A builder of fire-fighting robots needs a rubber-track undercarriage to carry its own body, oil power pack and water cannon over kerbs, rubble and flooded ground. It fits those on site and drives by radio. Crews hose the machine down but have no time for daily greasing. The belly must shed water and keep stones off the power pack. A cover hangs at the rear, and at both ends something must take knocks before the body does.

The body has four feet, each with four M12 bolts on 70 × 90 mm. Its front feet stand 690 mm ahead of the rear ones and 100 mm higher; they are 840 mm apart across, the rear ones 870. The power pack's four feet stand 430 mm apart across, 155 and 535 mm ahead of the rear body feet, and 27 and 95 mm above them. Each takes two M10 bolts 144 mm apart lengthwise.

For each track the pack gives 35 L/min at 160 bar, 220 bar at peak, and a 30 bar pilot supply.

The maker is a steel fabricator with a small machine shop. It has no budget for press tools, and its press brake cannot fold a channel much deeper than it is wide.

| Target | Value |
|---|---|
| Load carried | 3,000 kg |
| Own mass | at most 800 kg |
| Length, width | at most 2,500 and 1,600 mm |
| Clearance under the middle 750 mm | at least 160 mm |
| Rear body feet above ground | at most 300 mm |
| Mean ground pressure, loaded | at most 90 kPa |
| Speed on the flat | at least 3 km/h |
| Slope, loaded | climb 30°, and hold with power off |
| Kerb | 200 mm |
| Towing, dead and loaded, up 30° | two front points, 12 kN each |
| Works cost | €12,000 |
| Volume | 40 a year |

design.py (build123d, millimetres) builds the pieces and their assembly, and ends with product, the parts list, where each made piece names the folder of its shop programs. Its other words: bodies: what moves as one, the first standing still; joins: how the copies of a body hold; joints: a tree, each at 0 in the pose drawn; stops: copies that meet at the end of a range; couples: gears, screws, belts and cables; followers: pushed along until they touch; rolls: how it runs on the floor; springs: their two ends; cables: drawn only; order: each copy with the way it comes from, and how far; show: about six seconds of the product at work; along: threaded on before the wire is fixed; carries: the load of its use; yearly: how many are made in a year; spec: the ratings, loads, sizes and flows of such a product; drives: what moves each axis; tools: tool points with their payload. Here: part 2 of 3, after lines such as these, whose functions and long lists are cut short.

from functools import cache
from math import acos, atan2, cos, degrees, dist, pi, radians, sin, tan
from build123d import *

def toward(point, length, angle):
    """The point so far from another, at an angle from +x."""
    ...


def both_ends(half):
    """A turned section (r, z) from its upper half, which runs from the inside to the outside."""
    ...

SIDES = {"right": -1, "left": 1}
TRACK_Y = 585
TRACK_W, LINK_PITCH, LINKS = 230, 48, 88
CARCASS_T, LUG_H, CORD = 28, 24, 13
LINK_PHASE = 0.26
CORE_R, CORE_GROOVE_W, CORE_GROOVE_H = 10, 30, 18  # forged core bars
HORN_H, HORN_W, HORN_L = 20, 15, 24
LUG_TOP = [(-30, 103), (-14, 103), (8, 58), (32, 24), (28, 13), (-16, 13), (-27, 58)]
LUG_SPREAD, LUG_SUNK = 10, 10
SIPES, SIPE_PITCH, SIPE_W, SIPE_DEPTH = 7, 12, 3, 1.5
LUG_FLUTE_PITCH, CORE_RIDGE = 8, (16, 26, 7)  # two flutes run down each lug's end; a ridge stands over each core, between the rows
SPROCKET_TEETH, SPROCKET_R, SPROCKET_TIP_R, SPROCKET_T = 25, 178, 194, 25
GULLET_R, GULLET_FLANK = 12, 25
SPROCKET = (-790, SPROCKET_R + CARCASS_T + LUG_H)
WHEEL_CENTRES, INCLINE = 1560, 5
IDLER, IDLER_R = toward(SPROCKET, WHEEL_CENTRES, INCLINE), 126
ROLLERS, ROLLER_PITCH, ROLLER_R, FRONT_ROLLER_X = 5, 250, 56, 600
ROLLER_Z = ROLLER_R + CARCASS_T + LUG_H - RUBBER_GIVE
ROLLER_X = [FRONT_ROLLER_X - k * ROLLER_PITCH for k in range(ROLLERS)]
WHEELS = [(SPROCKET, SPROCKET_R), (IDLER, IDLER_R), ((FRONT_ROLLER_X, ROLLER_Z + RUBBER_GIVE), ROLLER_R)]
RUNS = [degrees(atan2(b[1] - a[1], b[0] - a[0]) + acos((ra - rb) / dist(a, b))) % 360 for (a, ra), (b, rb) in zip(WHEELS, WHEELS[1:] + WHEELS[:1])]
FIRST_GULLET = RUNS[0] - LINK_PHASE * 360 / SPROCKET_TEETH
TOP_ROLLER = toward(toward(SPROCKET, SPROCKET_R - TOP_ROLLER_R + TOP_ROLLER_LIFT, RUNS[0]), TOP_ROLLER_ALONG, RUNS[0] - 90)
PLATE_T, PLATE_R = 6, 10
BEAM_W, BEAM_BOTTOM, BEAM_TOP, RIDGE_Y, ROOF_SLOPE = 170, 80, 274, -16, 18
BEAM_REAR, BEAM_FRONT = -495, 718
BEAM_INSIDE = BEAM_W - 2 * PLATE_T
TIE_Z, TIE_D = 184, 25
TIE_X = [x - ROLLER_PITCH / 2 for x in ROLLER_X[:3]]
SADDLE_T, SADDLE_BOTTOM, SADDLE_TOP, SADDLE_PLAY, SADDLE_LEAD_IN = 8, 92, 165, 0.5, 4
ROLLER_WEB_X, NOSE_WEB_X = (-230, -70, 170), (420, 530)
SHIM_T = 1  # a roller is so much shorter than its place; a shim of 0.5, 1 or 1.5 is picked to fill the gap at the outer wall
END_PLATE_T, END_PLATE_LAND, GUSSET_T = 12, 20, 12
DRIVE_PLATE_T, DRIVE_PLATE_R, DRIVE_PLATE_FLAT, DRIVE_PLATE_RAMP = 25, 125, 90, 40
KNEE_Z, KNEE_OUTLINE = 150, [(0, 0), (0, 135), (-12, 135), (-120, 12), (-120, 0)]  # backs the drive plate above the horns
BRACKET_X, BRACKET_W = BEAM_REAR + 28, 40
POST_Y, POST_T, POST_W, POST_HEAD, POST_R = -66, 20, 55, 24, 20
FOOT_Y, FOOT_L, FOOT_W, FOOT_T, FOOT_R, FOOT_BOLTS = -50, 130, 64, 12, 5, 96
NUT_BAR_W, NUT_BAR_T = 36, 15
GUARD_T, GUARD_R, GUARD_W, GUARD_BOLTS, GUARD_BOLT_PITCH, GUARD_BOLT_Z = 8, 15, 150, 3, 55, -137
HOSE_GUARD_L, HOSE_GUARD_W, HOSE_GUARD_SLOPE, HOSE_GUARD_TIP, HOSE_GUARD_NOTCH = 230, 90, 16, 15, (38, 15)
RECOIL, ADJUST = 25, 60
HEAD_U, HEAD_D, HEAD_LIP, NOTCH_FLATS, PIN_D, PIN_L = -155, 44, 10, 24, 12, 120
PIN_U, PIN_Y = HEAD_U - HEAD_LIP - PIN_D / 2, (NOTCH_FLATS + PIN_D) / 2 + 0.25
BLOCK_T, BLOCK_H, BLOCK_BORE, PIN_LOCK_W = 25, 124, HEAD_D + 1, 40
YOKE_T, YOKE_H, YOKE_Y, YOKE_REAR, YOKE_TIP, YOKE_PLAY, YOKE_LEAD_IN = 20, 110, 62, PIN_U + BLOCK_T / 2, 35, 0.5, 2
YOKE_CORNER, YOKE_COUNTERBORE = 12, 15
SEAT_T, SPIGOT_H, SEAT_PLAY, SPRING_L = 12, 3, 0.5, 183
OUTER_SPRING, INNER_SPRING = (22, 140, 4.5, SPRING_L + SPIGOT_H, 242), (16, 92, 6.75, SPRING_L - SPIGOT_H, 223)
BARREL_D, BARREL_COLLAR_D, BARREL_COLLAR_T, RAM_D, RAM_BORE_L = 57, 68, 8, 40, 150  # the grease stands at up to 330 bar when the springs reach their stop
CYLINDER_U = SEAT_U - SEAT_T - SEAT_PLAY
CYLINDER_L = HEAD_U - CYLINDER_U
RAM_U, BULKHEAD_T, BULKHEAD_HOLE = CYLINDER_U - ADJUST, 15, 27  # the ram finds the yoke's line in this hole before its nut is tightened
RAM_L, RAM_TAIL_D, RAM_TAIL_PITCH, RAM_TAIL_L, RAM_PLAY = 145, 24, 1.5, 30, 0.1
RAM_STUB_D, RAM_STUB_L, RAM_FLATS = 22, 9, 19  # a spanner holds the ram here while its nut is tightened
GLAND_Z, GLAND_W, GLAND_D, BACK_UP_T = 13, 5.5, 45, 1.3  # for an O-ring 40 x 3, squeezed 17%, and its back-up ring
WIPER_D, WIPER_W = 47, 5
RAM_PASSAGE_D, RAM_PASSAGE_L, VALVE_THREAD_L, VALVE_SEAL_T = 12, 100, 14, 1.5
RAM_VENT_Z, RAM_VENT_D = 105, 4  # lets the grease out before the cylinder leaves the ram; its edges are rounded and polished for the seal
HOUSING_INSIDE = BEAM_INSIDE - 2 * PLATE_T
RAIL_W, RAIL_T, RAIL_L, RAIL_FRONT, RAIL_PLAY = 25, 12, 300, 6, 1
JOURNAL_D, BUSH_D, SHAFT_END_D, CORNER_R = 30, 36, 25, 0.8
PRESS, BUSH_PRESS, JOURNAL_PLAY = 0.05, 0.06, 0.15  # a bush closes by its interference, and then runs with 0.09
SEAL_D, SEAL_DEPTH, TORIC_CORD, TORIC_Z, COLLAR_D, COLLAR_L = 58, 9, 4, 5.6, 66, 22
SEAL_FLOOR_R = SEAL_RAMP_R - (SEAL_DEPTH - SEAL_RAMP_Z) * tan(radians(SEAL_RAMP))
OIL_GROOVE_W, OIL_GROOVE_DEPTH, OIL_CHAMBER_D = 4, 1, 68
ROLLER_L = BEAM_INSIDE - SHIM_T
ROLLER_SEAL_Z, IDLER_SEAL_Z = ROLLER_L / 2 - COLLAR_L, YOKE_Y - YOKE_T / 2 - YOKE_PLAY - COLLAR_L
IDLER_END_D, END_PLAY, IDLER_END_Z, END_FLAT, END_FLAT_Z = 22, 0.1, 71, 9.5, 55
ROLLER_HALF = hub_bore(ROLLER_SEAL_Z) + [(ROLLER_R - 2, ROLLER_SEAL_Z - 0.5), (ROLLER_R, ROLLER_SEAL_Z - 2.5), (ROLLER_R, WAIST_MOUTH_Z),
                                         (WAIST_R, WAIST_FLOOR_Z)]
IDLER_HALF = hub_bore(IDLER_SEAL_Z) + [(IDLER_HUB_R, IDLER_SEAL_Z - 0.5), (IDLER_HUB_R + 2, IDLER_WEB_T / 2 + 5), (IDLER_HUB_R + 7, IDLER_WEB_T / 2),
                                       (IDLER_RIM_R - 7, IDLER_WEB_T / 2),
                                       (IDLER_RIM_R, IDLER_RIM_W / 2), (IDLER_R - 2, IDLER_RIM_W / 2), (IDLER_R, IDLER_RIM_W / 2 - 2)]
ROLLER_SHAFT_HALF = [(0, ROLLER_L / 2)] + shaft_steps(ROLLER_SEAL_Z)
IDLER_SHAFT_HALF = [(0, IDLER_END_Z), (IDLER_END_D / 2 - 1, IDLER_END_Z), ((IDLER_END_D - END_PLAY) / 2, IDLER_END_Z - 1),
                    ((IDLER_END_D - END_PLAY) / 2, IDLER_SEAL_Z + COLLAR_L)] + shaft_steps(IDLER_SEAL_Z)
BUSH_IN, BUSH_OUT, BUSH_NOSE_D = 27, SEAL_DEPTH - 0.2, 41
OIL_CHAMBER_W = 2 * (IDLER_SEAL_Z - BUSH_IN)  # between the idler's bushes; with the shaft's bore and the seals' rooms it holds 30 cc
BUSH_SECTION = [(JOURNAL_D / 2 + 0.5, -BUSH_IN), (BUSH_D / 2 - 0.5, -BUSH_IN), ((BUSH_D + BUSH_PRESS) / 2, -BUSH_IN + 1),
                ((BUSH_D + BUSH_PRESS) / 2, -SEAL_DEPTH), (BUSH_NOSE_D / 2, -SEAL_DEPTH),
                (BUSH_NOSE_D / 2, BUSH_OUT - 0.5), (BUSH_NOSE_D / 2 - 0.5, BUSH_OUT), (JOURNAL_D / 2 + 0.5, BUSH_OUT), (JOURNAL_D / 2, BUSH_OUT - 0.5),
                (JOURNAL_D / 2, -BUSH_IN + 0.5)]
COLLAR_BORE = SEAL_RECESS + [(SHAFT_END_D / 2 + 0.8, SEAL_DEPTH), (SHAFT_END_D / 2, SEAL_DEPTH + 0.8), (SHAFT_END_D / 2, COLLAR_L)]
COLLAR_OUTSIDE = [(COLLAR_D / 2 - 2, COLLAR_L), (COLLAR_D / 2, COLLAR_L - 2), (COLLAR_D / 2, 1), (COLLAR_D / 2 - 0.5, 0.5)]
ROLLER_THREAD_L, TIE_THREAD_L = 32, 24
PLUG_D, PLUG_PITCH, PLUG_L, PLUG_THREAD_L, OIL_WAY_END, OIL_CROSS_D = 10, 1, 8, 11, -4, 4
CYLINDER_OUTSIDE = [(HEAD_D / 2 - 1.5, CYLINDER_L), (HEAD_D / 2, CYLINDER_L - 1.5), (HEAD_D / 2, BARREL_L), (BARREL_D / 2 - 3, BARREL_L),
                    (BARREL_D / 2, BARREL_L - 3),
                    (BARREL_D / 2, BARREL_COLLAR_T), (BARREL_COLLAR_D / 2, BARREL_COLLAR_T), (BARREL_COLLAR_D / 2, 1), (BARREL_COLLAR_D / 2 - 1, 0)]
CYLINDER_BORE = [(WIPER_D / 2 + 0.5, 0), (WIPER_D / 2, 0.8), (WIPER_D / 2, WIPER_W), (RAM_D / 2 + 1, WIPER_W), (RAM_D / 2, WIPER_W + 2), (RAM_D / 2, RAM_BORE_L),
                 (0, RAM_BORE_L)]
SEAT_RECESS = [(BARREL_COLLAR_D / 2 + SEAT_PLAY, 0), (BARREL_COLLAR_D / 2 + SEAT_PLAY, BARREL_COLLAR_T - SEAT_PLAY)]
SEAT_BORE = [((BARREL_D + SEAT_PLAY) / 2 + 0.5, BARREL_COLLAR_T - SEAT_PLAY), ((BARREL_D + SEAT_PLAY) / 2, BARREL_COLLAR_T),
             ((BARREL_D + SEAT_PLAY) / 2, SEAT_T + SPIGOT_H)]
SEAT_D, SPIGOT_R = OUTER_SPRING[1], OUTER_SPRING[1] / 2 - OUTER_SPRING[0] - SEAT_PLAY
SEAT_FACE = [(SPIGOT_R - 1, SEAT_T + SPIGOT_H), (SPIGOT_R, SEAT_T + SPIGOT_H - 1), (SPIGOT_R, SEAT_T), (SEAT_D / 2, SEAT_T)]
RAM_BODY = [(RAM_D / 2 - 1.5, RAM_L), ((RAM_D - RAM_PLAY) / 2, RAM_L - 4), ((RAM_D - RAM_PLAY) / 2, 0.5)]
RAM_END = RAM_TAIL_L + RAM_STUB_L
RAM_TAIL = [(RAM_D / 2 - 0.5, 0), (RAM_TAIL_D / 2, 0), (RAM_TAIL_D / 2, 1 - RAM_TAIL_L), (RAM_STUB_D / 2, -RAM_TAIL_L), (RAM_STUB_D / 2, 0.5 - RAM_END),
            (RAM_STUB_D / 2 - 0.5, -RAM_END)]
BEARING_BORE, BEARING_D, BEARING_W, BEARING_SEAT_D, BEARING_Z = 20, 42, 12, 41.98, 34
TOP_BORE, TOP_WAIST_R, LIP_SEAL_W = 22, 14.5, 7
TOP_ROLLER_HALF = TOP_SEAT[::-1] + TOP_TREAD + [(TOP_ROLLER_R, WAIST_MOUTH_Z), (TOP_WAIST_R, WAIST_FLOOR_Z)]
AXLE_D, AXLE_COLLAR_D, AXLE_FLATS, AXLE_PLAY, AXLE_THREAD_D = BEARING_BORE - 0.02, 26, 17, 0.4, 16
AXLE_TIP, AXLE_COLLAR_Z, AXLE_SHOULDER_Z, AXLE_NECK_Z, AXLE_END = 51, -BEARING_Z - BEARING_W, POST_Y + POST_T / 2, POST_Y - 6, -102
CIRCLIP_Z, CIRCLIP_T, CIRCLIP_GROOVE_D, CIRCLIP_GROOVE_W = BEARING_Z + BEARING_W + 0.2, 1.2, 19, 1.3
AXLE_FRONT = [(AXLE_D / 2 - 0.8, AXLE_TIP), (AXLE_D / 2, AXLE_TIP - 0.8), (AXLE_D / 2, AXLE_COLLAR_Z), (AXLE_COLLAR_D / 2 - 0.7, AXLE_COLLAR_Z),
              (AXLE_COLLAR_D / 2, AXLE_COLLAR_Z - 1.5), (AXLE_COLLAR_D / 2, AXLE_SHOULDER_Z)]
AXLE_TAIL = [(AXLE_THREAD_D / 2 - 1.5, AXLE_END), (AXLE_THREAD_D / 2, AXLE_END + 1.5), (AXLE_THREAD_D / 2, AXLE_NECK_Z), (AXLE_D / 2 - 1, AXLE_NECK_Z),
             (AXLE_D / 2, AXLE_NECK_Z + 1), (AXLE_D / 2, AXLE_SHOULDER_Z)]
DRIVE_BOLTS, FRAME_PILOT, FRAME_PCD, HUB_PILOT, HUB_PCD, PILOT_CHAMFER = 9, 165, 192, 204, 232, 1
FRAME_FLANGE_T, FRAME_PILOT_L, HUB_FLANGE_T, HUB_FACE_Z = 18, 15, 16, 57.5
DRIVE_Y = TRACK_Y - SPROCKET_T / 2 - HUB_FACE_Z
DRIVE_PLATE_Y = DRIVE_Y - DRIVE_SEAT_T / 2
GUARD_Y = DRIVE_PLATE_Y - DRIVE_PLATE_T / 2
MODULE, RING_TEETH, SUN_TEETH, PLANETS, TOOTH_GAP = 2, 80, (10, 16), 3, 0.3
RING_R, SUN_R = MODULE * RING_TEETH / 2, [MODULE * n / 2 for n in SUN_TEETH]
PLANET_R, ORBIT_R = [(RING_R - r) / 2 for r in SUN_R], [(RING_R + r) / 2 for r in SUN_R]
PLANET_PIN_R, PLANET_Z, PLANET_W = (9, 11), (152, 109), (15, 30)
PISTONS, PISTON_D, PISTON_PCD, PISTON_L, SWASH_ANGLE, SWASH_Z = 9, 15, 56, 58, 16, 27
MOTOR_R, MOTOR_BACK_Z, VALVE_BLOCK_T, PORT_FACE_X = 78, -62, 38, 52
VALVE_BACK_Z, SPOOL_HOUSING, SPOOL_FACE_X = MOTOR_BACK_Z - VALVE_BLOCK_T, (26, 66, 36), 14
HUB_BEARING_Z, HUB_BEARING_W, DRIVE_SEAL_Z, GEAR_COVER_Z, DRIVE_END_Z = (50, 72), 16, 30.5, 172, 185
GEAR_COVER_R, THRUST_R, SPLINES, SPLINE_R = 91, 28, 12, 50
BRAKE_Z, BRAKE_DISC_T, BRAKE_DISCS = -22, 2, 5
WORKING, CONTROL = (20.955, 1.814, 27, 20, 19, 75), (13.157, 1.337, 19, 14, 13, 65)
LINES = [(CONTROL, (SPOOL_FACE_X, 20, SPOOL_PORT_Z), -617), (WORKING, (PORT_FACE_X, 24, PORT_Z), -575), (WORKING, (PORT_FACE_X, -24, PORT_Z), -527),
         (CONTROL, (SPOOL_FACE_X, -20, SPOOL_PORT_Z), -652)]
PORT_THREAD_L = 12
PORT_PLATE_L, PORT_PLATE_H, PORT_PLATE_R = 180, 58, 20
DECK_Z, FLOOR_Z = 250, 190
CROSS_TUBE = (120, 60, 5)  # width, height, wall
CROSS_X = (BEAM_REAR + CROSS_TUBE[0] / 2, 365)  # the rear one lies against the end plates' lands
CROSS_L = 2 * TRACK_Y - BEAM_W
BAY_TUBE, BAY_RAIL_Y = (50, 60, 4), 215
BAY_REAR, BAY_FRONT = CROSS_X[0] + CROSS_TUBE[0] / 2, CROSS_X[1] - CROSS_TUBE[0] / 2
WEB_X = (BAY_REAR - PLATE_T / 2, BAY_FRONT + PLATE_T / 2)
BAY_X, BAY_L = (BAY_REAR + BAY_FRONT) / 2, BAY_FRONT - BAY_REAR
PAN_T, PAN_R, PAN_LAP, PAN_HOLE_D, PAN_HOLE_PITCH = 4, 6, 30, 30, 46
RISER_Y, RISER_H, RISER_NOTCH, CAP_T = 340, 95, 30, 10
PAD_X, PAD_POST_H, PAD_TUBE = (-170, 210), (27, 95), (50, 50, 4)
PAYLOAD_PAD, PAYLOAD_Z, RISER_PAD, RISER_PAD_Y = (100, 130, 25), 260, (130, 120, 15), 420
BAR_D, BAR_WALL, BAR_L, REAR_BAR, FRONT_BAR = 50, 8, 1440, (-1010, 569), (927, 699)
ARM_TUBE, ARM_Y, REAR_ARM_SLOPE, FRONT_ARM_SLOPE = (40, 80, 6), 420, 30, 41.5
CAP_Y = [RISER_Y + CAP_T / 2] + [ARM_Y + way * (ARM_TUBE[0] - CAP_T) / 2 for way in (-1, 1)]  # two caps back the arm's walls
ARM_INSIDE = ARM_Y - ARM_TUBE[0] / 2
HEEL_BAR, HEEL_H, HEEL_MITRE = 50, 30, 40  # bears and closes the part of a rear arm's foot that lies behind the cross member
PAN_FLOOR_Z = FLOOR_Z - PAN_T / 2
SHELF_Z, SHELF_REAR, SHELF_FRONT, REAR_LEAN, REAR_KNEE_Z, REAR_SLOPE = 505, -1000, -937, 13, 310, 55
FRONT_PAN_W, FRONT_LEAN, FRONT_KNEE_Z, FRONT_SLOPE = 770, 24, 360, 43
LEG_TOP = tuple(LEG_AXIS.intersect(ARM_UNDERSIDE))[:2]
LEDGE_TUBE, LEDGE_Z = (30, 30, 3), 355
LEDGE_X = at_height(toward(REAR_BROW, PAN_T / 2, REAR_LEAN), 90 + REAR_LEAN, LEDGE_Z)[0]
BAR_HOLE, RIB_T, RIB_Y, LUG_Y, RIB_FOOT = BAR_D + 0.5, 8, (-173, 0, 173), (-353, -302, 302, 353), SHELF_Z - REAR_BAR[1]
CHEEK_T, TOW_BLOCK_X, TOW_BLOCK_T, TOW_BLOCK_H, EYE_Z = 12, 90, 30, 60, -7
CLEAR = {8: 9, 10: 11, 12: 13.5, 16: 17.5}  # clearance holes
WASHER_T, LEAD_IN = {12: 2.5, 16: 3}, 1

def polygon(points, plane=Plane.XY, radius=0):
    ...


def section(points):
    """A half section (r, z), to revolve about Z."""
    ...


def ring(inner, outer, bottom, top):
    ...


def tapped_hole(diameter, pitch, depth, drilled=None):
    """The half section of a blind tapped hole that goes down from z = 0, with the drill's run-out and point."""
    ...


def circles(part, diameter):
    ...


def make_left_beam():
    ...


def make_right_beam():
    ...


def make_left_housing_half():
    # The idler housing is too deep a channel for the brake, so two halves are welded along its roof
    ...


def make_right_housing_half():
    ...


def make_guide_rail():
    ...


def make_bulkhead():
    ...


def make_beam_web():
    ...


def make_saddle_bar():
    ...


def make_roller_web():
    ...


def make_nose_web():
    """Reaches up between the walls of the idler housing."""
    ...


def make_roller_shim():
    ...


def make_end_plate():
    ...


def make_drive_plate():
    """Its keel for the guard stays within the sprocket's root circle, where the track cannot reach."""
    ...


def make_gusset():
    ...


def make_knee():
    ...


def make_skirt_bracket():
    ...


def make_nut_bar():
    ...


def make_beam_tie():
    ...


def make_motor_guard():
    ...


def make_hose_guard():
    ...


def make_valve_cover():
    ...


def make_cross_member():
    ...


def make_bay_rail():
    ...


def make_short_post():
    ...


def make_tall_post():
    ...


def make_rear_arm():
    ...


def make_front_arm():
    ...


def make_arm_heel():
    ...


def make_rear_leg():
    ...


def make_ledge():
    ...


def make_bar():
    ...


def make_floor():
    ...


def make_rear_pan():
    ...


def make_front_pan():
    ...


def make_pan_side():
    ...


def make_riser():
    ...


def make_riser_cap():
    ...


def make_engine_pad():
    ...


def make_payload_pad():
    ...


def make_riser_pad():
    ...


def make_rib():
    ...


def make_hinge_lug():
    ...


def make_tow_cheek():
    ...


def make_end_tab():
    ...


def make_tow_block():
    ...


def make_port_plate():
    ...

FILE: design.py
# ================================================================ Wheels
def gullet_flank(radius):
    """The foot and the open end of the upper flank of a gullet that lies on +x."""
    foot = toward((SPROCKET_R + GULLET_R, 0), radius, 90 + GULLET_FLANK)
    return foot, toward(foot, 2 * GULLET_R, GULLET_FLANK)


def sprocket_outline(radius=GULLET_R):
    foot, mouth = gullet_flank(radius)
    with BuildSketch() as gullet:
        with BuildLine():
            ThreePointArc(foot, (SPROCKET_R + GULLET_R - radius, 0), (foot[0], -foot[1]))
            Polyline(foot, mouth, (mouth[0], -mouth[1]), (foot[0], -foot[1]))
        make_face()
    with BuildSketch() as outline:
        Circle(SPROCKET_TIP_R)
        with PolarLocations(0, SPROCKET_TEETH, start_angle=FIRST_GULLET):
            add(gullet.sketch, mode=Mode.SUBTRACT)
    return outline.sketch


def make_sprocket():
    with BuildPart() as sprocket:
        extrude(sprocket_outline(), SPROCKET_T / 2, both=True)
        Hole(HUB_PILOT / 2)
        chamfer(circles(sprocket.part, HUB_PILOT), PILOT_CHAMFER)
        with PolarLocations(HUB_PCD / 2, DRIVE_BOLTS):
            Hole(CLEAR[12] / 2)
    return sprocket.part


def make_roller():
    with BuildPart() as roller:
        revolve(section(both_ends(ROLLER_HALF)))
        fillet(circles(roller.part, 2 * SEAL_FLOOR_R), CORNER_R)
        with BuildSketch(Plane.YZ):  # M10 x 1 filling hole
            Circle(PLUG_D / 2)
        extrude(amount=ROLLER_R, mode=Mode.SUBTRACT)
    return roller.part


def make_roller_shaft():
    with BuildPart() as shaft:
        revolve(section(both_ends(ROLLER_SHAFT_HALF)))
        fillet(circles(shaft.part, SHAFT_END_D + PRESS).sort_by(Axis.Z)[1:3], CORNER_R)
        for way in (1, -1):
            revolve(section([(r, way * (z + ROLLER_L / 2)) for r, z in tapped_hole(16, 2, ROLLER_THREAD_L)]), mode=Mode.SUBTRACT)
    return shaft.part


def make_idler():
    with BuildPart() as idler:
        revolve(section(both_ends(IDLER_HALF)))
        fillet(circles(idler.part, 2 * SEAL_FLOOR_R), CORNER_R)
        revolve(ring(0, OIL_CHAMBER_D / 2, -OIL_CHAMBER_W / 2, OIL_CHAMBER_W / 2), mode=Mode.SUBTRACT)
    return idler.part


def make_idler_shaft():
    with BuildPart() as shaft:
        revolve(section(both_ends(IDLER_SHAFT_HALF)))
        for diameter in (SHAFT_END_D + PRESS, IDLER_END_D - END_PLAY):
            fillet(circles(shaft.part, diameter).sort_by(Axis.Z)[1:3], CORNER_R)
        # Oil way from an M10 x 1 plug, up and down into the chamber between the bushes
        oil_way = tapped_hole(PLUG_D, PLUG_PITCH, PLUG_THREAD_L, IDLER_END_Z - OIL_WAY_END)
        revolve(section([(r, z + IDLER_END_Z) for r, z in oil_way]), mode=Mode.SUBTRACT)
        with BuildSketch(Plane.YZ):
            Circle(OIL_CROSS_D / 2)
        extrude(amount=JOURNAL_D, both=True, mode=Mode.SUBTRACT)
        with BuildSketch(Plane.YZ.offset(END_FLAT)):  # flats for the set screws
            with GridLocations(0, 2 * END_FLAT_Z + IDLER_END_D, 1, 2):
                Rectangle(IDLER_END_D, IDLER_END_D)
        extrude(amount=IDLER_END_D, mode=Mode.SUBTRACT)
    return shaft.part


def make_bush():
    with BuildPart() as bush:
        revolve(section(BUSH_SECTION))
        with BuildSketch():  # two oil grooves along the bore
            Rectangle(JOURNAL_D + 2 * OIL_GROOVE_DEPTH, OIL_GROOVE_W)
        extrude(amount=BUSH_IN, both=True, mode=Mode.SUBTRACT)
        with BuildSketch(Plane.XY.offset(BUSH_OUT)):  # and on across the thrust face
            Rectangle(2 * BUSH_NOSE_D, OIL_GROOVE_W)
        extrude(amount=-OIL_GROOVE_DEPTH, mode=Mode.SUBTRACT)
    return bush.part


def make_collar():
    with BuildPart() as collar:
        revolve(section(COLLAR_BORE + COLLAR_OUTSIDE))
    return collar.part


def make_top_roller():
    with BuildPart() as roller:
        revolve(section(both_ends(TOP_ROLLER_HALF)))
    return roller.part


def spanner_flats(across, z):
    """What is cut from both sides of a shaft."""
    with BuildSketch(Plane.XY.offset(z)) as flats:
        with GridLocations(2 * across, 0, 2, 1):
            Rectangle(across, 2 * across)
    return flats.sketch


def make_top_axle():
    with BuildPart() as axle:
        revolve(section([(0, AXLE_TIP), *AXLE_FRONT, *AXLE_TAIL[::-1], (0, AXLE_END)]))
        revolve(ring(CIRCLIP_GROOVE_D / 2, AXLE_D, CIRCLIP_Z, CIRCLIP_Z + CIRCLIP_GROOVE_W), mode=Mode.SUBTRACT)
        extrude(spanner_flats(AXLE_FLATS, AXLE_NECK_Z), AXLE_SHOULDER_Z - AXLE_NECK_Z, mode=Mode.SUBTRACT)
    return axle.part


def make_roller_post():
    height = TOP_ROLLER[1] - BEAM_TOP - FOOT_T
    with BuildPart() as post:
        with BuildSketch() as face:
            with Locations((0, POST_HEAD)):
                Rectangle(POST_W, height + POST_HEAD, align=(Align.CENTER, Align.MAX))
            fillet(face.vertices().group_by(Axis.Y)[-1], POST_R)
        extrude(amount=POST_T / 2, both=True)
        with BuildSketch():
            Circle((BEARING_BORE + AXLE_PLAY) / 2)
            Rectangle(AXLE_FLATS + AXLE_PLAY, POST_W, mode=Mode.INTERSECT)
        extrude(amount=POST_T, both=True, mode=Mode.SUBTRACT)
    return post.part


def make_post_foot():
    with BuildPart() as foot:
        with BuildSketch():
            RectangleRounded(FOOT_L, FOOT_W, FOOT_R)
            with GridLocations(FOOT_BOLTS, 0, 2, 1):
                Circle(CLEAR[12] / 2, mode=Mode.SUBTRACT)
        extrude(amount=FOOT_T)
    return foot.part


# ================================================================ Tensioner
def make_ram():
    with BuildPart() as ram:
        revolve(section([(0, RAM_L), *RAM_BODY, *RAM_TAIL, (0, -RAM_END)]))
        extrude(spanner_flats(RAM_FLATS, -RAM_END), RAM_STUB_L, mode=Mode.SUBTRACT)
        # Grease way from the valve's M10 x 1 port to the front face
        step = RAM_L - RAM_PASSAGE_L
        revolve(section([(0, RAM_L), (RAM_PASSAGE_D / 2, RAM_L), (RAM_PASSAGE_D / 2, step), (0, step - 0.3 * RAM_PASSAGE_D)]), mode=Mode.SUBTRACT)
        revolve(section([(r, -RAM_END - z) for r, z in tapped_hole(PLUG_D, PLUG_PITCH, VALVE_THREAD_L, step + RAM_END)]), mode=Mode.SUBTRACT)
        with BuildSketch(Plane.YZ):  # grease vent
            with Locations((0, RAM_VENT_Z)):
                Circle(RAM_VENT_D / 2)
        extrude(amount=RAM_D, both=True, mode=Mode.SUBTRACT)
    return ram.part


def make_grease_cylinder():
    with BuildPart() as cylinder:
        revolve(section([(0, CYLINDER_L), *CYLINDER_OUTSIDE, *CYLINDER_BORE]))
        revolve(ring(0, GLAND_D / 2, GLAND_Z, GLAND_Z + GLAND_W), mode=Mode.SUBTRACT)
        with BuildSketch(Plane.XZ):  # notches in which the cross pins ride
            with Locations((0, PIN_U - CYLINDER_U - RECOIL / 2)), GridLocations(NOTCH_FLATS + HEAD_D, 0, 2, 1):
                RectangleRounded(HEAD_D, RECOIL + PIN_D, PIN_D / 2)
        extrude(amount=HEAD_D, both=True, mode=Mode.SUBTRACT)
    return cylinder.part


def make_spring_seat():
    with BuildPart() as seat:
        revolve(section(SEAT_RECESS + SEAT_BORE + SEAT_FACE + [(SEAT_D / 2, 0)]))
    return seat.part


def coil_spring(wire, diameter, _coils, length, _free):
    with BuildPart() as spring:
        revolve(ring(diameter / 2 - wire, diameter / 2, 0, length))
    return spring.part


def make_outer_spring():
    return coil_spring(*OUTER_SPRING)


def make_inner_spring():
    return coil_spring(*INNER_SPRING)


def make_yoke_block():
    quarter = [(YOKE_Y + YOKE_T / 2, YOKE_H / 2), (HOUSING_INSIDE / 2 - RAIL_W - 3 * RAIL_PLAY, YOKE_H / 2), (BLOCK_H / 4, BLOCK_H / 2)]
    half = quarter + [(-y, w) for y, w in reversed(quarter)]
    with BuildPart() as block:
        extrude(polygon(half + [(-y, -w) for y, w in half]), BLOCK_T / 2, both=True)
        revolve(ring(SPIGOT_R, BLOCK_H, -BLOCK_T / 2, SPIGOT_H - BLOCK_T / 2), mode=Mode.SUBTRACT)  # leaves a spigot in the outer spring
        Hole(BLOCK_BORE / 2)
        with Locations(Plane.XZ.reverse().offset(BLOCK_H / 2)), GridLocations(2 * PIN_Y, 0, 2, 1):
            CounterSinkHole(PIN_D / 2, PIN_D / 2 + LEAD_IN, BLOCK_H, counter_sink_angle=90)
        with BuildSketch():  # M6 for the set screws that lock the pins
            with Locations((0, PIN_LOCK_W)), GridLocations(2 * PIN_Y, 0, 2, 1):
                Circle(6 / 2)
        extrude(amount=BLOCK_T, mode=Mode.SUBTRACT)
    return block.part


def make_yoke_arm():
    with BuildPart() as arm:
        with Locations((YOKE_REAR, 0, 0)):
            Box(YOKE_TIP - YOKE_REAR, YOKE_H, YOKE_T, align=(Align.MIN, Align.CENTER, Align.CENTER))
        chamfer(arm.edges().filter_by(Axis.Z).group_by(Axis.X)[-1], YOKE_CORNER)
        with BuildSketch():  # the track holds the idler's shaft in the end of this slot
            SlotCenterPoint((YOKE_TIP, 0), (0, 0), IDLER_END_D)
        extrude(amount=YOKE_T, both=True, mode=Mode.SUBTRACT)
        chamfer(arm.edges().filter_by(Axis.Z).group_by(Axis.X)[-1].sort_by(Axis.Y)[1:3], YOKE_LEAD_IN)
        with Locations(Plane.XZ.reverse().offset(YOKE_H / 2)):  # M8 for the set screw on the shaft's flat
            CounterBoreHole(8 / 2, CLEAR[8] / 2, YOKE_COUNTERBORE, YOKE_H / 2)
    return arm.part


# ================================================================ Bought: tracks
def track_path(offset):
    """The line so far outside the track's inner face, from the top of the sprocket forward."""
    with BuildLine(Plane.XZ) as path:
        for k in range(3):
            (a, ra), (b, rb), run, after = WHEELS[k], WHEELS[(k + 1) % 3], RUNS[k], RUNS[(k + 1) % 3]
            Line(toward(a, ra + offset, run), toward(b, rb + offset, run))
            CenterArc(b, rb + offset, run, -((run - after) % 360))
    return path.line.edges()


def link_plane(edges, links):
    """On the inner face, so many links along the cords: x along the track, z outward."""
    left = links * sum(edge.length for edge in edges) / LINKS
    for edge in edges:
        if left <= edge.length:
            along = edge % (left / edge.length)
            outward = along.cross(Vector(0, 1, 0))
            return Plane(edge @ (left / edge.length) - outward * CORD, x_dir=along, z_dir=outward)
        left -= edge.length


def tread_lug():
    top = CARCASS_T + LUG_H
    with BuildPart() as lug:
        with BuildSketch(Plane.XY.offset(CARCASS_T - LUG_SUNK)):
            Polygon(*LUG_TOP, align=None)
            offset(amount=LUG_SPREAD, kind=Kind.INTERSECTION)
        extrude(amount=LUG_H + LUG_SUNK, taper=degrees(atan2(LUG_SPREAD, LUG_H + LUG_SUNK)))
        with Locations((0, TRACK_W / 4, top)), GridLocations(0, SIPE_PITCH, 1, SIPES):
            Box(2 * LINK_PITCH, SIPE_W, 2 * SIPE_DEPTH, mode=Mode.SUBTRACT)
        (left, end), (right, _) = LUG_TOP[:2]
        flank = Plane(((left + right) / 2, end, top), x_dir=(1, 0, 0), z_dir=(0, LUG_H + LUG_SUNK, LUG_SPREAD))
        with Locations(flank), GridLocations(LUG_FLUTE_PITCH, 0, 2, 1):
            Box(SIPE_W, 2 * LUG_H, 2 * SIPE_DEPTH, mode=Mode.SUBTRACT)
    return lug.part


def core_bar():
    inner = CORE_GROOVE_W / 2
    with BuildPart() as core:
        with BuildSketch(Plane.XZ):
            with Locations((0, CORE_R + 3)):
                SlotCenterToCenter(6, 2 * CORE_R, rotation=90)
        extrude(amount=inner + 2, both=True)
        length, width, height = CORE_RIDGE
        ridge = [(x * length / 2, z) for x, z in ((-1, CORE_GROOVE_H + 2), (1, CORE_GROOVE_H + 2), (0.5, CARCASS_T + height), (-0.5, CARCASS_T + height))]
        extrude(polygon(ridge, Plane.XZ), width / 2, both=True)
        for way in (1, -1):
            foot = [(x * HORN_L / 2, way * y) for x, y in ((-1, inner - 1), (1, inner - 1), (1, inner + HORN_W), (-1, inner + HORN_W))]
            tip = [(x * HORN_L / 4, way * y) for x, y in ((-1, inner + 2), (1, inner + 2), (1, inner + 9), (-1, inner + 9))]
            loft([polygon(foot, Plane.XY.offset(3)), polygon(tip, Plane.XY.offset(-HORN_H))], ruled=True)
    return core.part


@cache
def make_right_track():
    half = [(CORE_GROOVE_W / 2, CORE_GROOVE_H), (CORE_GROOVE_W / 2, 0), (62, 0), (TRACK_W / 2, 12), (TRACK_W / 2, CARCASS_T - 5), (75, CARCASS_T)]
    start, cords = toward(SPROCKET, SPROCKET_R, RUNS[0]), track_path(CORD)
    profile = Plane((start[0], 0, start[1]), x_dir=(0, 1, 0), z_dir=(sin(radians(RUNS[0])), 0, -cos(radians(RUNS[0]))))
    left_lug, core = tread_lug(), core_bar()
    lugs = (mirror(left_lug, Plane.XZ), left_lug)
    with BuildPart() as track:
        sweep(polygon(half + [(-y, h) for y, h in reversed(half)], profile), Wire(track_path(0)))
        add([link_plane(cords, k + LINK_PHASE) * core for k in range(LINKS)] + [link_plane(cords, k + LINK_PHASE + 0.5) * lugs[k % 2] for k in range(LINKS)],
            clean=False)
        split(bisect_by=Plane.XY)  # the lugs' corners flatten on the ground
    return track.part


def make_left_track():
    with BuildPart() as track:
        add(mirror(make_right_track(), Plane.XZ, mode=Mode.PRIVATE), clean=False)
    return track.part


# ================================================================ Bought: the track drive; its gears are drawn at their pitch circles
def splines():
    """Between the casing's nose and the fixed carrier."""
    with BuildSketch(Plane.XY.offset(96)) as teeth:
        with PolarLocations(SPLINE_R, SPLINES):
            Rectangle(8, 12)
    return teeth.sketch


def make_motor_casing():
    with BuildPart() as casing:
        revolve(section([(58, MOTOR_BACK_Z), (MOTOR_R, MOTOR_BACK_Z), (MOTOR_R, -FRAME_PILOT_L), (FRAME_PILOT / 2 - 1, -FRAME_PILOT_L),
                         (FRAME_PILOT / 2 - 0.05, 1 - FRAME_PILOT_L), (FRAME_PILOT / 2 - 0.05, 0),
                         (108, 0), (108, FRAME_FLANGE_T), (98, FRAME_FLANGE_T), (98, 30), (88, 30), (88, 20), (66, 20), (60, 36), (60, HUB_BEARING_Z[0]),
                         (55, HUB_BEARING_Z[0]), (55, 96), (SPLINE_R, 96), (SPLINE_R, 108),
                         (30, 108), (30, 70), (13, 70), (13, 58), (21, 58), (21, 46), (46, 46), (46, BRAKE_Z), (52, BRAKE_Z), (52, -48), (58, -48)]))
        with BuildSketch():
            with PolarLocations(FRAME_PCD / 2, DRIVE_BOLTS):
                Circle(12 / 2)
        extrude(amount=FRAME_FLANGE_T, mode=Mode.SUBTRACT)
        extrude(splines(), 12)
    return casing.part


def make_valve_block():
    """Holds the counterbalance valve, and on its back the two-speed spool. The upper small port is the drain on either side."""
    with BuildPart() as block:
        revolve(section([(0, VALVE_BACK_Z), (MOTOR_R - 4, VALVE_BACK_Z), (MOTOR_R, VALVE_BACK_Z + 4), (MOTOR_R, MOTOR_BACK_Z),
                         (21, MOTOR_BACK_Z), (21, MOTOR_BACK_Z - 12), (13, MOTOR_BACK_Z - 12), (13, MOTOR_BACK_Z - 16), (0, MOTOR_BACK_Z - 16)]))
        split(bisect_by=Plane.YZ.offset(PORT_FACE_X), keep=Keep.BOTTOM)
        with BuildSketch(Plane.XY.offset(MOTOR_BACK_Z)):
            Circle(MOTOR_R)
            Circle(21, mode=Mode.SUBTRACT)
        extrude(amount=-3)
        with Locations((SPOOL_FACE_X, 0, VALVE_BACK_Z)):
            Box(*SPOOL_HOUSING, align=(Align.MAX, Align.CENTER, Align.MAX))
        for size, at, _ in LINES:
            with Locations(Plane(at, z_dir=(1, 0, 0))):
                Hole(size[0] / 2, PORT_THREAD_L + 4)
        with Locations((0, 0, VALVE_BACK_Z)), PolarLocations(MOTOR_R - 16, 6, start_angle=60, angular_range=288):
            Hole(7, 6)
    return block.part


def revolved(sketch):
    with BuildPart() as part:
        revolve(sketch)
    return part.part


def make_shaft_bearing():
    return revolved(ring(10.02, 21, 0, 12))


def make_motor_shaft():
    """With the coupling sleeve and the first sun."""
    sun = SUN_R[0] - TOOTH_GAP
    return revolved(section([(0, MOTOR_BACK_Z - 14), (10, MOTOR_BACK_Z - 14), (10, MOTOR_BACK_Z), (12, MOTOR_BACK_Z), (12, 46), (10, 46), (10, 76), (14, 76),
                             (14, 104), (8, 104),
                             (8, PLANET_Z[0]), (sun, PLANET_Z[0]), (sun, GEAR_COVER_Z - 4), (0, GEAR_COVER_Z - 4)]))


def make_piston_barrel():
    with BuildPart() as barrel:
        revolve(ring(12, 42, MOTOR_BACK_Z + 0.1, 8))
        with Locations((0, 0, 8)), PolarLocations(PISTON_PCD / 2, PISTONS):
            Hole(PISTON_D / 2, 56)
    return barrel.part


def make_piston():
    """Its origin is the centre of its round end."""
    with BuildPart() as piston:
        Cylinder(PISTON_D / 2 - 0.02, PISTON_L - PISTON_D / 2, align=(Align.CENTER, Align.CENTER, Align.MAX))
        Sphere(PISTON_D / 2 - 0.02)
    return piston.part


def make_swash_plate():
    with BuildPart() as plate:
        revolve(ring(15, 46, 0, 46))
        split(bisect_by=Plane((0, 0, SWASH_Z), z_dir=(-sin(radians(SWASH_ANGLE)), 0, cos(radians(SWASH_ANGLE)))))
    return plate.part


def make_brake_disc():
    return revolved(ring(42, 51, 0.05 - BRAKE_DISC_T, -0.05))


def make_brake_plate():
    return revolved(ring(43, 52, -BRAKE_DISC_T, 0))


def make_brake_piston():
    top = BRAKE_Z - 2 * BRAKE_DISCS * BRAKE_DISC_T
    return revolved(section([(44, top), (52, top), (52, -50), (58, -50), (58, -57), (44, -57)]))


def make_brake_spring():
    return revolved(section([(45, -57), (47, -57), (58, -60), (58, MOTOR_BACK_Z), (56, MOTOR_BACK_Z), (45, -59)]))


def make_hub_bearing_inner():
    return revolved(section([(55, 0), (60, 0), (60, 4), (64, 8), (60, 12), (60, HUB_BEARING_W), (55, HUB_BEARING_W)]))


def make_hub_bearing_outer():
    return revolved(section([(70, 0), (70, HUB_BEARING_W), (65, HUB_BEARING_W), (60.1, 12), (64.1, 8), (60.1, 4), (65, 0)]))


def make_drive_seal_ring():
    return revolved(section([(72, 0.02), (84, 0.02), (84, 2), (88, 4), (88, 10.5), (76, 10.5)]))

def make_drive_hub():
    """With the ring gear of both stages."""
    flange, pilot, teeth, (first, second) = HUB_FACE_Z - HUB_FLANGE_T, HUB_PILOT / 2 - 0.08, RING_R + TOOTH_GAP, HUB_BEARING_Z
    with BuildPart() as hub:
        revolve(section([(88, 31), (98, 31), (98, flange), (128, flange), (128, HUB_FACE_Z), (pilot, HUB_FACE_Z), (pilot, 84), (100, 86),
                         (100, DRIVE_END_Z - 2), (98, DRIVE_END_Z),
                         (GEAR_COVER_R, DRIVE_END_Z), (GEAR_COVER_R, GEAR_COVER_Z), (teeth, GEAR_COVER_Z), (teeth, PLANET_Z[1]), (84, PLANET_Z[1]),
                         (84, second + HUB_BEARING_W),
                         (70, second + HUB_BEARING_W), (70, second), (66, second), (66, first + HUB_BEARING_W), (70, first + HUB_BEARING_W), (70, 41),
                         (88, 41)]))
        with Locations((0, 0, HUB_FACE_Z)), PolarLocations(HUB_PCD / 2, DRIVE_BOLTS):
            Hole(12 / 2, HUB_FLANGE_T)
    return hub.part


def make_gear_cover():
    with BuildPart() as cover:
        revolve(section([(0, GEAR_COVER_Z + 2), (THRUST_R, GEAR_COVER_Z + 2), (THRUST_R, GEAR_COVER_Z), (GEAR_COVER_R, GEAR_COVER_Z),
                         (GEAR_COVER_R, DRIVE_END_Z - 3),
                         (GEAR_COVER_R - 2, DRIVE_END_Z - 1), (0, DRIVE_END_Z - 1)]))
        with BuildSketch(Plane.XY.offset(DRIVE_END_Z)):  # sockets of the oil plugs
            with PolarLocations(68, 2, start_angle=90):
                RegularPolygon(4, 6, major_radius=False)
        extrude(amount=-7, mode=Mode.SUBTRACT)
    return cover.part


def make_thrust_plate():
    return revolved(ring(0, THRUST_R, GEAR_COVER_Z - 3.8, GEAR_COVER_Z + 2))


def carrier(stage, plate):
    with BuildPart() as part:
        revolve(section(plate))
        with BuildSketch(Plane.XY.offset(PLANET_Z[stage] - 1)):
            with PolarLocations(ORBIT_R[stage], PLANETS):
                Circle(PLANET_PIN_R[stage])
        extrude(amount=PLANET_W[stage] + 2)
    return part.part


def make_first_carrier():
    """With the hollow second sun."""
    sun, plate = SUN_R[1] - TOOTH_GAP, PLANET_Z[0] - 1
    return carrier(0, [(8.05, 104.2), (sun, 104.2), (sun, plate - 10), (58, plate - 10), (58, plate), (8.05, plate)])


def make_fixed_carrier():
    bearing, plate = HUB_BEARING_Z[1] + HUB_BEARING_W, PLANET_Z[1] - 1
    with BuildPart() as fixed:
        add(carrier(1, [(55, bearing), (60, bearing), (60, 96), (74, 96), (74, plate), (SPLINE_R, plate), (SPLINE_R, 96), (55, 96)]))
        extrude(splines(), 12, mode=Mode.SUBTRACT)
    return fixed.part


def planet(stage):
    return revolved(ring(PLANET_PIN_R[stage] + 0.03, PLANET_R[stage] - TOOTH_GAP, -0.8, PLANET_W[stage] + 0.8))


def make_first_planet():
    return planet(0)


def make_second_planet():
    return planet(1)


# ================================================================ Bought: standard parts
def hex_prism(across_flats, bottom, top):
    """A hexagon with its corners chamfered at 30 degrees."""
    corner = across_flats / cos(radians(30)) / 2
    drop = (corner - across_flats / 2) * tan(radians(30))
    with BuildPart() as prism:
        with BuildSketch(Plane.XY.offset(bottom)):
            RegularPolygon(corner, 6)
        extrude(amount=top - bottom)
        revolve(section([(0, bottom), (corner + 1, bottom), (corner + 1, top - drop - 0.6), (across_flats / 2 - 0.1, top), (0, top)]), mode=Mode.INTERSECT)
    return prism.part


def shank(diameter, length):
    return section([(0, 0), (diameter / 2, 0), (diameter / 2, 0.6 - length), (diameter / 2 - 0.6, -length), (0, -length)])


def hex_bolt(diameter, length):
    flats, head = {8: (13, 5.3), 10: (16, 6.4), 12: (18, 7.5), 16: (24, 10)}[diameter]
    with BuildPart() as bolt:
        add(hex_prism(flats, 0, head))
        revolve(shank(diameter, length))
    return bolt.part


def socket_screw(diameter, length, head_d=0):
    """A cap screw, or without a head a set screw or plug."""
    key, top = (diameter - 2, diameter) if head_d else (diameter / 2, 0)
    with BuildPart() as screw:
        revolve(shank(diameter, length))
        if head_d:
            revolve(section([(0, 0), (head_d / 2, 0), (head_d / 2, top - 1), (head_d / 2 - 1, top), (0, top)]))
        with BuildSketch(Plane.XY.offset(top)):
            RegularPolygon(key / 2, 6, major_radius=False)
        extrude(amount=-diameter / 2, mode=Mode.SUBTRACT)
    return screw.part


def hex_nut(diameter, flats, height, insert=0):
    with BuildPart() as nut:
        add(hex_prism(flats, 0, height))
        if insert:
            revolve(ring(0, flats * 0.45, height, height + insert))
        Hole(diameter / 2)
    return nut.part


def washer(diameter):
    return revolved(ring((diameter + 1) / 2, {12: 24, 16: 30}[diameter] / 2, 0, WASHER_T[diameter]))


def bearing_ring(inner, outer):
    with BuildPart() as race:
        revolve(ring(inner, outer, 0, BEARING_W))
        chamfer(race.edges().filter_by(GeomType.CIRCLE), 0.6)
    return race.part


def make_cross_pin():
    return revolved(section(both_ends([(0, PIN_L / 2), (PIN_D / 2 - 1.2, PIN_L / 2), (PIN_D / 2, PIN_L / 2 - 1.2)])).moved(Pos(0, 0, PIN_L / 2)))


def make_lip_seal():
    """DIN 3760; its face is at z = 0."""
    lip, outside = AXLE_COLLAR_D / 2, BEARING_D / 2
    return revolved(section([(lip, 0), (outside, 0), (outside, -LIP_SEAL_W), (outside - 2, -LIP_SEAL_W), (outside - 2, -2), (lip + 2.5, -2), (lip + 2.5, -5.5),
                             (lip, -5.5)]))


def make_end_cap():
    outside = BEARING_D / 2
    return revolved(section([(0, 0), (outside, 0), (outside, -LIP_SEAL_W), (outside - 2, -LIP_SEAL_W), (outside - 2, -2), (0, -2)]))


def make_circlip():
    """DIN 471, 20 x 1.2."""
    with BuildPart() as clip:
        with BuildSketch():
            Circle(CIRCLIP_GROOVE_D / 2 + 2.6)
            Circle(CIRCLIP_GROOVE_D / 2, mode=Mode.SUBTRACT)
            Rectangle(CIRCLIP_GROOVE_D, 3, align=(Align.MIN, Align.CENTER), mode=Mode.SUBTRACT)
        extrude(amount=CIRCLIP_T)
    return clip.part


def make_face_seal_ring():
    """Its lapped face is at z = 0; the toric ring on its ramp presses it against its mate."""
    return revolved(section([(22, 0.02), (27.5, 0.02), (27.5, 2), (26.1, 2.6), (24.5, 8.5), (23, 8.5), (22, 3)]))


def make_toric_ring():
    """Squeezed between the ramps of its housing and its seal ring."""
    with BuildPart() as toric:
        with Locations((0, 0, TORIC_Z)):
            Torus((SEAL_D - TORIC_CORD) / 2, TORIC_CORD / 2)
    return toric.part


def make_ram_seal():
    with BuildPart() as seal:
        Torus(RAM_D / 2 + 1.5, 1.5)
    return seal.part


def make_back_up_ring():
    return revolved(ring(RAM_D / 2, GLAND_D / 2, 0, BACK_UP_T))


def make_ram_wiper():
    lip, outside = (RAM_D - RAM_PLAY) / 2, WIPER_D / 2
    return revolved(section([(lip, 0.3), (lip + 0.8, 0.3), (lip + 2, 1.5), (outside, 1.5), (outside, WIPER_W), (lip + 1, WIPER_W), (lip, 1.5)]))


def make_valve_seal():
    return revolved(ring(PLUG_D / 2 + 0.1, 8, 0, VALVE_SEAL_T))


def make_grease_valve():
    """M10 x 1, with a DIN 71412 nipple. One turn lifts it off its seal, and the grease bleeds out along the groove in its thread."""
    with BuildPart() as valve:
        revolve(shank(PLUG_D, VALVE_THREAD_L - 2))
        with Locations((PLUG_D / 2, 0, 0)):
            Box(2, 1.5, 2 * VALVE_THREAD_L, mode=Mode.SUBTRACT)
        add(hex_prism(17, 0, 14))
        revolve(section([(0, 14), (4, 14), (4, 18), (2.4, 20), (3.25, 23), (2, 26), (0, 26)]))
        Hole(1)
    return valve.part


def make_eye_bolt():
    """DIN 580 M20."""
    with BuildPart() as eye:
        revolve(shank(20, 30))
        revolve(section([(0, 0), (20, 0), (20, 6), (12, 14), (0, 14)]))
        with Locations((0, 0, 36.5)):
            Torus(28, 8, rotation=(90, 0, 0))
    return eye.part


def hose_fitting(size, thread, length):
    """A stud or bulkhead union, with the hose's swivel nut and ferrule."""
    flats, hose, rigid = size[2], size[4], size[5]
    with BuildPart() as fitting:
        revolve(shank(thread, length))
        add(hex_prism(flats, 0, 9))
        add(hex_prism(flats - 3, 15, 33))
        revolve(section([(0, 9), (hose / 2 - 1, 9), (hose / 2 - 1, 40), (hose / 2 + 2, 40), (hose / 2 + 2, rigid), (0, rigid)]))
        Hole(hose / 4)
    return fitting.part


# ================================================================ Places
def upright(x, y, z):
    """A flat piece that stands along the machine: its x forward, its y up."""
    return Location((x, y, z), (90, 0, 0))


def outward(s, x, y, z):
    """z points away from the middle of the machine, on the side s."""
    return Location((x, s * y, z), (-90 * s, 0, 0))


def sided(s, x, y, z):
    """A piece drawn for the left side, turned about z for the right."""
    return Location((x, s * y, z), (0, 0, 90 - 90 * s))


def sloped(point, y, angle):
    """x rises at that angle in the side view."""
    return Location((point[0], y, point[1]), (0, -angle, 0))


def slide(s, u=0, y=0, w=0):
    """On the tensioner's line; y is outward."""
    return sloped(IDLER, s * TRACK_Y, INCLINE) * Pos(u, s * y, w)


def drive(s, z=0):
    return outward(s, SPROCKET[0], DRIVE_Y + z, SPROCKET[1])


def spoke(k, of, radius, z=0):
    return Rot(0, 0, k * 360 / of) * Pos(radius, 0, z)


def piston_z(k):
    return SWASH_Z + PISTON_PCD / 2 * cos(radians(k * 360 / PISTONS)) * tan(radians(SWASH_ANGLE)) - PISTON_D / 2 / cos(radians(SWASH_ANGLE))


def port(s, at):
    x, height, z = at
    return Location((SPROCKET[0] + x, s * (DRIVE_Y + z), SPROCKET[1] + height), (0, 90, 0))


def union(s, x):
    return outward(s, x, BAY_RAIL_Y + PLATE_T / 2, FLOOR_Z + PORT_PLATE_H / 2)


def across(s, x):
    """A plate across a beam: its x outward, its y up from the floor."""
    return Pos(x, s * TRACK_Y, 0) * (ALONG_U if s > 0 else AGAINST_U)


def hose_ramp(s):
    """The upper edge of its tip meets the underside of the rear cross member."""
    tip = (CROSS_X[0] - CROSS_TUBE[0] / 2 + HOSE_GUARD_TIP, FLOOR_Z)
    return sloped(tip, s * GUARD_Y, HOSE_GUARD_SLOPE) * Pos(0, 0, -GUARD_T / 2) * Rot(90 - 90 * s, 0, 0)


def top_axis(s, y=0):
    return outward(s, TOP_ROLLER[0], TRACK_Y + y, TOP_ROLLER[1])


S = list(SIDES.values())
FLIP = Rot(180, 0, 0)
ENDS = (Location(), FLIP)
ALONG_U = Rot(0, 90, 0) * Rot(0, 0, 90)  # a piece's z along u, its x across the machine
AGAINST_U = ALONG_U * Rot(0, 180, 0)
ROLLER_AXES = [outward(s, x, TRACK_Y - SHIM_T / 2, ROLLER_Z) for s in S for x in ROLLER_X]
IDLER_AXES = [slide(s) * Rot(-90 * s, 0, 0) for s in S]
TIE_AXES = [outward(s, x, TRACK_Y, TIE_Z) for s in S for x in TIE_X]
SEAL_PLANES = [axis * end * Pos(0, 0, z) for axes, z in ((ROLLER_AXES, ROLLER_SEAL_Z), (IDLER_AXES, IDLER_SEAL_Z)) for axis in axes for end in ENDS]
# The faces under the washers of the hexagon bolts
ROLLER_BOLT_SEATS = [axis * Pos(0, 0, SHIM_T / 2) * end * Pos(0, 0, BEAM_W / 2) for axis in ROLLER_AXES for end in ENDS]
TIE_BOLT_SEATS = [axis * end * Pos(0, 0, BEAM_W / 2) for axis in TIE_AXES for end in ENDS]
FOOT_BOLT_SEATS = [Pos(TOP_ROLLER[0] + e * FOOT_BOLTS / 2, s * (TRACK_Y + FOOT_Y), BEAM_TOP + FOOT_T) for s in S for e in S]
AXLE_NUT_SEATS = [top_axis(s, POST_Y - POST_T / 2) * FLIP for s in S]
BEARING_SEATS = [top_axis(s, y) for s in S for y in (BEARING_Z, AXLE_COLLAR_Z)]
GUARD_BOLT_X = [(k - (GUARD_BOLTS - 1) / 2) * GUARD_BOLT_PITCH for k in range(GUARD_BOLTS)]
CHEEK_Y = [s * ARM_Y + e * (ARM_TUBE[0] + CHEEK_T) / 2 for s in S for e in S]

if __name__ == "__main__":
    right_half, left_half, web, knee = make_right_housing_half(), make_left_housing_half(), make_beam_web(), make_knee()
    rail, bulkhead, end_plate, hose_guard, heel = make_guide_rail(), make_bulkhead(), make_end_plate(), make_hose_guard(), make_arm_heel()
    saddle, roller_web, nose_web, shim, riser_pad = make_saddle_bar(), make_roller_web(), make_nose_web(), make_roller_shim(), make_riser_pad()
    drive_plate, gusset, bracket, nut_bar, tie = make_drive_plate(), make_gusset(), make_skirt_bracket(), make_nut_bar(), make_beam_tie()
    cross_member, bay_rail, riser, riser_cap, payload_pad = make_cross_member(), make_bay_rail(), make_riser(), make_riser_cap(), make_payload_pad()
    short_post, tall_post, engine_pad, port_plate = make_short_post(), make_tall_post(), make_engine_pad(), make_port_plate()
    rear_arm, front_arm, leg, ledge, bar, pan_side = make_rear_arm(), make_front_arm(), make_rear_leg(), make_ledge(), make_bar(), make_pan_side()
    rib, hinge_lug, cheek, tow_block, eye_bolt = make_rib(), make_hinge_lug(), make_tow_cheek(), make_tow_block(), make_eye_bolt()
    roller, roller_shaft, idler, idler_shaft = make_roller(), make_roller_shaft(), make_idler(), make_idler_shaft()
    bush, collar, seal_ring, toric, oil_plug = make_bush(), make_collar(), make_face_seal_ring(), make_toric_ring(), socket_screw(10, PLUG_L)
    top_roller, top_axle, lip_seal, end_cap, circlip = make_top_roller(), make_top_axle(), make_lip_seal(), make_end_cap(), make_circlip()
    post, foot, guard, valve_cover, sprocket = make_roller_post(), make_post_foot(), make_motor_guard(), make_valve_cover(), make_sprocket()
    inner_ring, outer_ring = bearing_ring(BEARING_BORE / 2, 13.5), bearing_ring(13.6, BEARING_D / 2)
    ram, cylinder, seat, block, yoke_arm = make_ram(), make_grease_cylinder(), make_spring_seat(), make_yoke_block(), make_yoke_arm()
    outer_spring, inner_spring, wiper, valve_seal = make_outer_spring(), make_inner_spring(), make_ram_wiper(), make_valve_seal()
    ram_seal, back_up, grease_valve, cross_pin = make_ram_seal(), make_back_up_ring(), make_grease_valve(), make_cross_pin()
    casing, valve_block, shaft_bearing, motor_shaft = make_motor_casing(), make_valve_block(), make_shaft_bearing(), make_motor_shaft()
    barrel, piston, swash_plate, thrust_plate = make_piston_barrel(), make_piston(), make_swash_plate(), make_thrust_plate()
    brake_disc, brake_plate, brake_piston, brake_spring = make_brake_disc(), make_brake_plate(), make_brake_piston(), make_brake_spring()
    hub_inner, hub_outer, drive_seal, hub = make_hub_bearing_inner(), make_hub_bearing_outer(), make_drive_seal_ring(), make_drive_hub()
    gear_cover, first_carrier, fixed_carrier = make_gear_cover(), make_first_carrier(), make_fixed_carrier()
    first_planet, second_planet = make_first_planet(), make_second_planet()
    working_stud, control_stud = (hose_fitting(size, size[0], PORT_THREAD_L) for size in (WORKING, CONTROL))
    working_union, control_union = (hose_fitting(size, size[3], 32) for size in (WORKING, CONTROL))
    working_nut, control_nut, ram_nut, axle_nut = hex_nut(20, 30, 10), hex_nut(14, 21, 7), hex_nut(24, 36, 12), hex_nut(16, 24, 14.8, 4.8)
    bolt_16, bolt_12, foot_bolt, bolt_8, washer_16, washer_12 = hex_bolt(16, 35), hex_bolt(12, 25), hex_bolt(12, 35), hex_bolt(8, 16), washer(16), washer(12)
    guard_bolt = hex_bolt(10, 30)
    drive_screw, sprocket_screw, pin_lock, shaft_lock = socket_screw(12, 35, 18), socket_screw(12, 40, 18), socket_screw(6, 6), socket_screw(8, 20)

    assembly = Compound(children=[
        Pos(0, -TRACK_Y, 0) * make_right_beam(),  # Right beam-1
        Pos(0, TRACK_Y, 0) * make_left_beam(),  # Left beam-1
        *[slide(s) * right_half for s in S],  # Right housing half
        *[slide(s) * left_half for s in S],  # Left housing half
        *[slide(s, RAIL_FRONT - RAIL_L / 2, y * (HOUSING_INSIDE - RAIL_W) / 2, w * ((YOKE_H + RAIL_T) / 2 + RAIL_PLAY)) * rail for s in S for y in S for w in S],  # Guide rail
        *[slide(s, RAM_U - BULKHEAD_T / 2) * (ALONG_U if s > 0 else AGAINST_U) * bulkhead for s in S],  # Bulkhead
        *[across(s, x) * web for s in S for x in WEB_X],  # Beam web
        *[across(s, x) * roller_web for s in S for x in ROLLER_WEB_X],  # Roller web
        *[across(s, x) * nose_web for s in S for x in NOSE_WEB_X],  # Nose web
        *[upright(0, s * TRACK_Y + e * (BEAM_INSIDE - SADDLE_T) / 2, 0) * saddle for s in S for e in S],  # Saddle bar
        *[across(s, BEAM_REAR - END_PLATE_T / 2) * end_plate for s in S],  # End plate
        *[upright(SPROCKET[0], s * DRIVE_PLATE_Y, SPROCKET[1]) * drive_plate for s in S],  # Drive plate
        *[hose_ramp(s) * hose_guard for s in S],  # Hose guard
        *[Pos(BEAM_REAR, s * TRACK_Y, BEAM_TOP + GUSSET_T / 2) * Rot(90 - 90 * s, 0, 0) * gusset for s in S],  # Gusset
        *[Pos(BEAM_REAR - END_PLATE_T, s * (DRIVE_PLATE_Y + DRIVE_PLATE_T / 2), KNEE_Z) * Rot(90 - 90 * s, 0, 0) * knee for s in S],  # Knee
        *[sided(s, BRACKET_X, TRACK_Y, BEAM_TOP) * bracket for s in S],  # Skirt bracket
        *[Pos(TOP_ROLLER[0], s * (TRACK_Y + FOOT_Y), BEAM_TOP - PLATE_T - NUT_BAR_T / 2) * nut_bar for s in S],  # Nut bar
        *[Location((x, -CROSS_L / 2, (DECK_Z + FLOOR_Z) / 2), (0, 0, 90)) * cross_member for x in CROSS_X],  # Cross member
        *[Pos(BAY_REAR, s * BAY_RAIL_Y, (DECK_Z + FLOOR_Z) / 2) * bay_rail for s in S],  # Bay rail
        Pos(BAY_X, 0, PAN_FLOOR_Z) * make_floor(),  # Floor-1
        *[sided(s, CROSS_X[1], RISER_Y, DECK_Z) * riser for s in S],  # Riser
        *[upright(CROSS_X[1], s * y, DECK_Z) * riser_cap for s in S for y in CAP_Y],  # Riser cap
        *[Pos(CROSS_X[1], s * RISER_PAD_Y, DECK_Z + RISER_H + RISER_PAD[2] / 2) * riser_pad for s in S],  # Riser pad
        *[Pos(BAY_REAR + PAYLOAD_PAD[0] / 2, s * (CROSS_L - PAYLOAD_PAD[1]) / 2, PAYLOAD_Z - PAYLOAD_PAD[2] / 2) * payload_pad for s in S],  # Payload pad
        *[sloped((PAD_X[0], DECK_Z), s * BAY_RAIL_Y, 90) * short_post for s in S],  # Short post
        *[sloped((PAD_X[1], DECK_Z), s * BAY_RAIL_Y, 90) * tall_post for s in S],  # Tall post
        *[Pos(x, s * BAY_RAIL_Y, DECK_Z + height) * engine_pad for x, height in zip(PAD_X, PAD_POST_H) for s in S],  # Engine pad
        *[sloped(REAR_BAR, s * ARM_Y, -REAR_ARM_SLOPE) * rear_arm for s in S],  # Rear arm
        *[sloped((CROSS_X[0] - (CROSS_TUBE[0] + HEEL_BAR) / 2, DECK_Z), s * ARM_Y, -90) * heel for s in S],  # Arm heel
        *[sloped(FRONT_BAR, s * ARM_Y, 180 + FRONT_ARM_SLOPE) * front_arm for s in S],  # Front arm
        *[sloped(LEG_TOP, s * ARM_Y, REAR_LEAN - 90) * leg for s in S],  # Rear leg
        *[Pos(LEDGE_X, s * (ARM_INSIDE - LEDGE_TUBE[0] / 2), LEDGE_Z) * ledge for s in S],  # Ledge
        Location() * make_rear_pan(),  # Rear pan-1
        Location() * make_front_pan(),  # Front pan-1
        *[upright(0, s * (FRONT_PAN_W + PAN_T) / 2, 0) * pan_side for s in S],  # Pan side
        *[upright(x, 0, z) * bar for x, z in (REAR_BAR, FRONT_BAR)],  # Bar
        *[upright(REAR_BAR[0], y, REAR_BAR[1]) * rib for y in RIB_Y],  # Rib
        *[upright(REAR_BAR[0], y, REAR_BAR[1]) * hinge_lug for y in LUG_Y],  # Hinge lug
        upright(REAR_BAR[0], (BAR_L + RIB_T) / 2, REAR_BAR[1]) * make_end_tab(),  # End tab-1
        *[upright(FRONT_BAR[0], y, FRONT_BAR[1]) * cheek for y in CHEEK_Y],  # Tow cheek
